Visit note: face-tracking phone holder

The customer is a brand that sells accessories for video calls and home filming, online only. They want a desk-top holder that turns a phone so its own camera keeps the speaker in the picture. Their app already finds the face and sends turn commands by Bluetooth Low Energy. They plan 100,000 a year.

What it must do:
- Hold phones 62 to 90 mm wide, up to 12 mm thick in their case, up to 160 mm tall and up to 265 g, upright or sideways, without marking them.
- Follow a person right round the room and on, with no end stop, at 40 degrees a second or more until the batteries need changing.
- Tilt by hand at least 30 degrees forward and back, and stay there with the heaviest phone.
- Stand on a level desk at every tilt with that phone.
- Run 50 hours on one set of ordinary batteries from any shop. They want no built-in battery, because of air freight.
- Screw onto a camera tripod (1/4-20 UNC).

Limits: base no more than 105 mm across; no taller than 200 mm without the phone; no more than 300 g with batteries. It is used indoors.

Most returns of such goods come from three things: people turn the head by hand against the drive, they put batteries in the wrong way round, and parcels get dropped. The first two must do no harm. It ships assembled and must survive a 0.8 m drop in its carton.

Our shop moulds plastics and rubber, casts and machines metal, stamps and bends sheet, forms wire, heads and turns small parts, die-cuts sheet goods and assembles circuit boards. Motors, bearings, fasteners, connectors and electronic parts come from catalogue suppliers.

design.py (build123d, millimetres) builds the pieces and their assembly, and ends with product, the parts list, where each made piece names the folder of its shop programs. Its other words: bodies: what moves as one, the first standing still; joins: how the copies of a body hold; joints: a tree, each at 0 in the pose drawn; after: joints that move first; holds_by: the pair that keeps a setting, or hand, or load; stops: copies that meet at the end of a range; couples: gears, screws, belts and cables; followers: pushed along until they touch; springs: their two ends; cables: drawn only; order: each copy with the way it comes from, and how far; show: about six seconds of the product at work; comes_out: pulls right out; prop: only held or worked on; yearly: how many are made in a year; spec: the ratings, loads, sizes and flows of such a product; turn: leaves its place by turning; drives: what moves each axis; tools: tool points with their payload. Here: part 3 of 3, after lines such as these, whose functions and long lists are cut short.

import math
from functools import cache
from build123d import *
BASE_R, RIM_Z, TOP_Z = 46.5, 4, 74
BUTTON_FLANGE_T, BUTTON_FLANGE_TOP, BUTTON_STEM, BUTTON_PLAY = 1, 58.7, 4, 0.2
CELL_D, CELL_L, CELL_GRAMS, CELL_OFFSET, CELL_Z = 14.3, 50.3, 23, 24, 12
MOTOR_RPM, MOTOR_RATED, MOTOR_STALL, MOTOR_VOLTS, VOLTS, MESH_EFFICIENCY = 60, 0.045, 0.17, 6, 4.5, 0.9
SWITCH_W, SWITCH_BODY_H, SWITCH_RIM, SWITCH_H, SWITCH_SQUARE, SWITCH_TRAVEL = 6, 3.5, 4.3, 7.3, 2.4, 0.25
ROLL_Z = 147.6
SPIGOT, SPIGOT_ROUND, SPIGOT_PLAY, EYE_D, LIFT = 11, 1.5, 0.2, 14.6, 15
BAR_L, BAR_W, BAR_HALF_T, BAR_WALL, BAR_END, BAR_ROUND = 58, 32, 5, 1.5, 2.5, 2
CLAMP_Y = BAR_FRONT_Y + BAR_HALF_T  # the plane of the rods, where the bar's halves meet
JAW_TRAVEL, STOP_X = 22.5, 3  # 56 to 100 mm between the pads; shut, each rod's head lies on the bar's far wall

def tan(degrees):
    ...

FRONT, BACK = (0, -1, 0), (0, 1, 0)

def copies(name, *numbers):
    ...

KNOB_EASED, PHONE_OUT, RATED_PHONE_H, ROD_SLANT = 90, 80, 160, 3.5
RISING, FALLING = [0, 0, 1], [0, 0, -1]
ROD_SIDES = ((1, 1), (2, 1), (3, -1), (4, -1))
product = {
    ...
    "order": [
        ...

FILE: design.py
        {"put": ["Hinge bolt-1"], "from": [1, 0, 0], "travel": 40},
        {"put": ["Hinge cap-1"], "from": [1, 0, 0], "travel": 15},
        {"put": ["Hinge cap-2"], "from": [-1, 0, 0], "travel": 15},
        *[{"group": f"rod {n}", "steps": [{"put": [f"Rod-{n}"]}, {"put": [f"Jaw spring-{n}"], "from": [side, 0, 0], "travel": 65}]} for n, side in ROD_SIDES],
        *[{"group": f"jaw {n}", "steps": [{"put": [f"Jaw-{n}"]}, {"put": copies("Pad", 2 * n - 1, 2 * n), "from": [-side, 0, 0], "travel": 10}]} for n, side in ((1, 1), (2, -1))],
        {"group": "clamp", "steps": [
            {"put": ["Bar-1"]},
            {"put": ["Insert-2"], "from": FRONT, "travel": 15},
            # Each rod is pushed aslant through its eye, which loads its spring, and its head is laid in behind the far wall.
            *[{"put": [f"@rod {n}"], "turn": {"at": [side * (BAR_L - BAR_END) / 2, CLAMP_Y, ROLL_Z], "axis": [0, 0, -side], "angle": ROD_SLANT},
               "path": [[-side * 20, 20 * tan(ROD_SLANT), 0], [0, 15, 0]]} for n, side in ROD_SIDES],
            {"put": ["Bar cover-1"], "from": BACK, "travel": 15},
            {"put": copies("Small screw", 3, 4), "from": BACK, "travel": 15},
            {"put": ["@jaw 1"], "from": [1, 0, 0], "travel": 15},
            {"put": ["@jaw 2"], "from": [-1, 0, 0], "travel": 15},
            {"put": ["Friction disc-1"], "from": BACK, "travel": 15}]},
        {"put": ["@clamp"], "from": FRONT, "travel": 30},
        {"group": "knob", "steps": [{"put": ["Knob bolt-1"]}, {"put": ["Knob-1"], "from": BACK, "travel": 10}]},
        {"put": ["@knob"], "from": BACK, "travel": 25},
        {"put": ["Phone-1"], "from": RISING, "travel": PHONE_OUT},
    ],
    # The motor turns the pan alone; a hand works button, tilt, jaws, knob and roll.
    "show": [
        {"move": {"button": BUTTON_PLAY + SWITCH_TRAVEL}, "seconds": 0.2},
        {"move": {"button": 0}, "light": True, "seconds": 0.2},
        {"move": {"pan": 60, "tilt": -18}, "seconds": 1.1},
        {"move": {"pan": -30, "tilt": 20}, "seconds": 1.6},
        {"move": {"right jaw": JAW_TRAVEL / 2, "left jaw": JAW_TRAVEL / 2, "tilt": 0}, "seconds": 0.4},
        {"move": {"right jaw": 0, "left jaw": 0, "knob": KNOB_EASED}, "seconds": 0.3},
        {"move": {"roll.slide": LIFT}, "seconds": 0.3},
        {"move": {"roll.turn": 90}, "seconds": 0.7},
        {"move": {"roll.slide": 0}, "seconds": 0.3},
        {"move": {"knob": 0}, "seconds": 0.2},
        {"move": {"pan": 90, "tilt": -12}, "seconds": 2.2},
    ],
    "spec": {"size": [2 * BASE_R, 2 * BASE_R, None], "grams": 192 + 3 * CELL_GRAMS, "volts": VOLTS, "run_hours": 50, "mates": [["Insert-1", "1/4-20"]]},
}
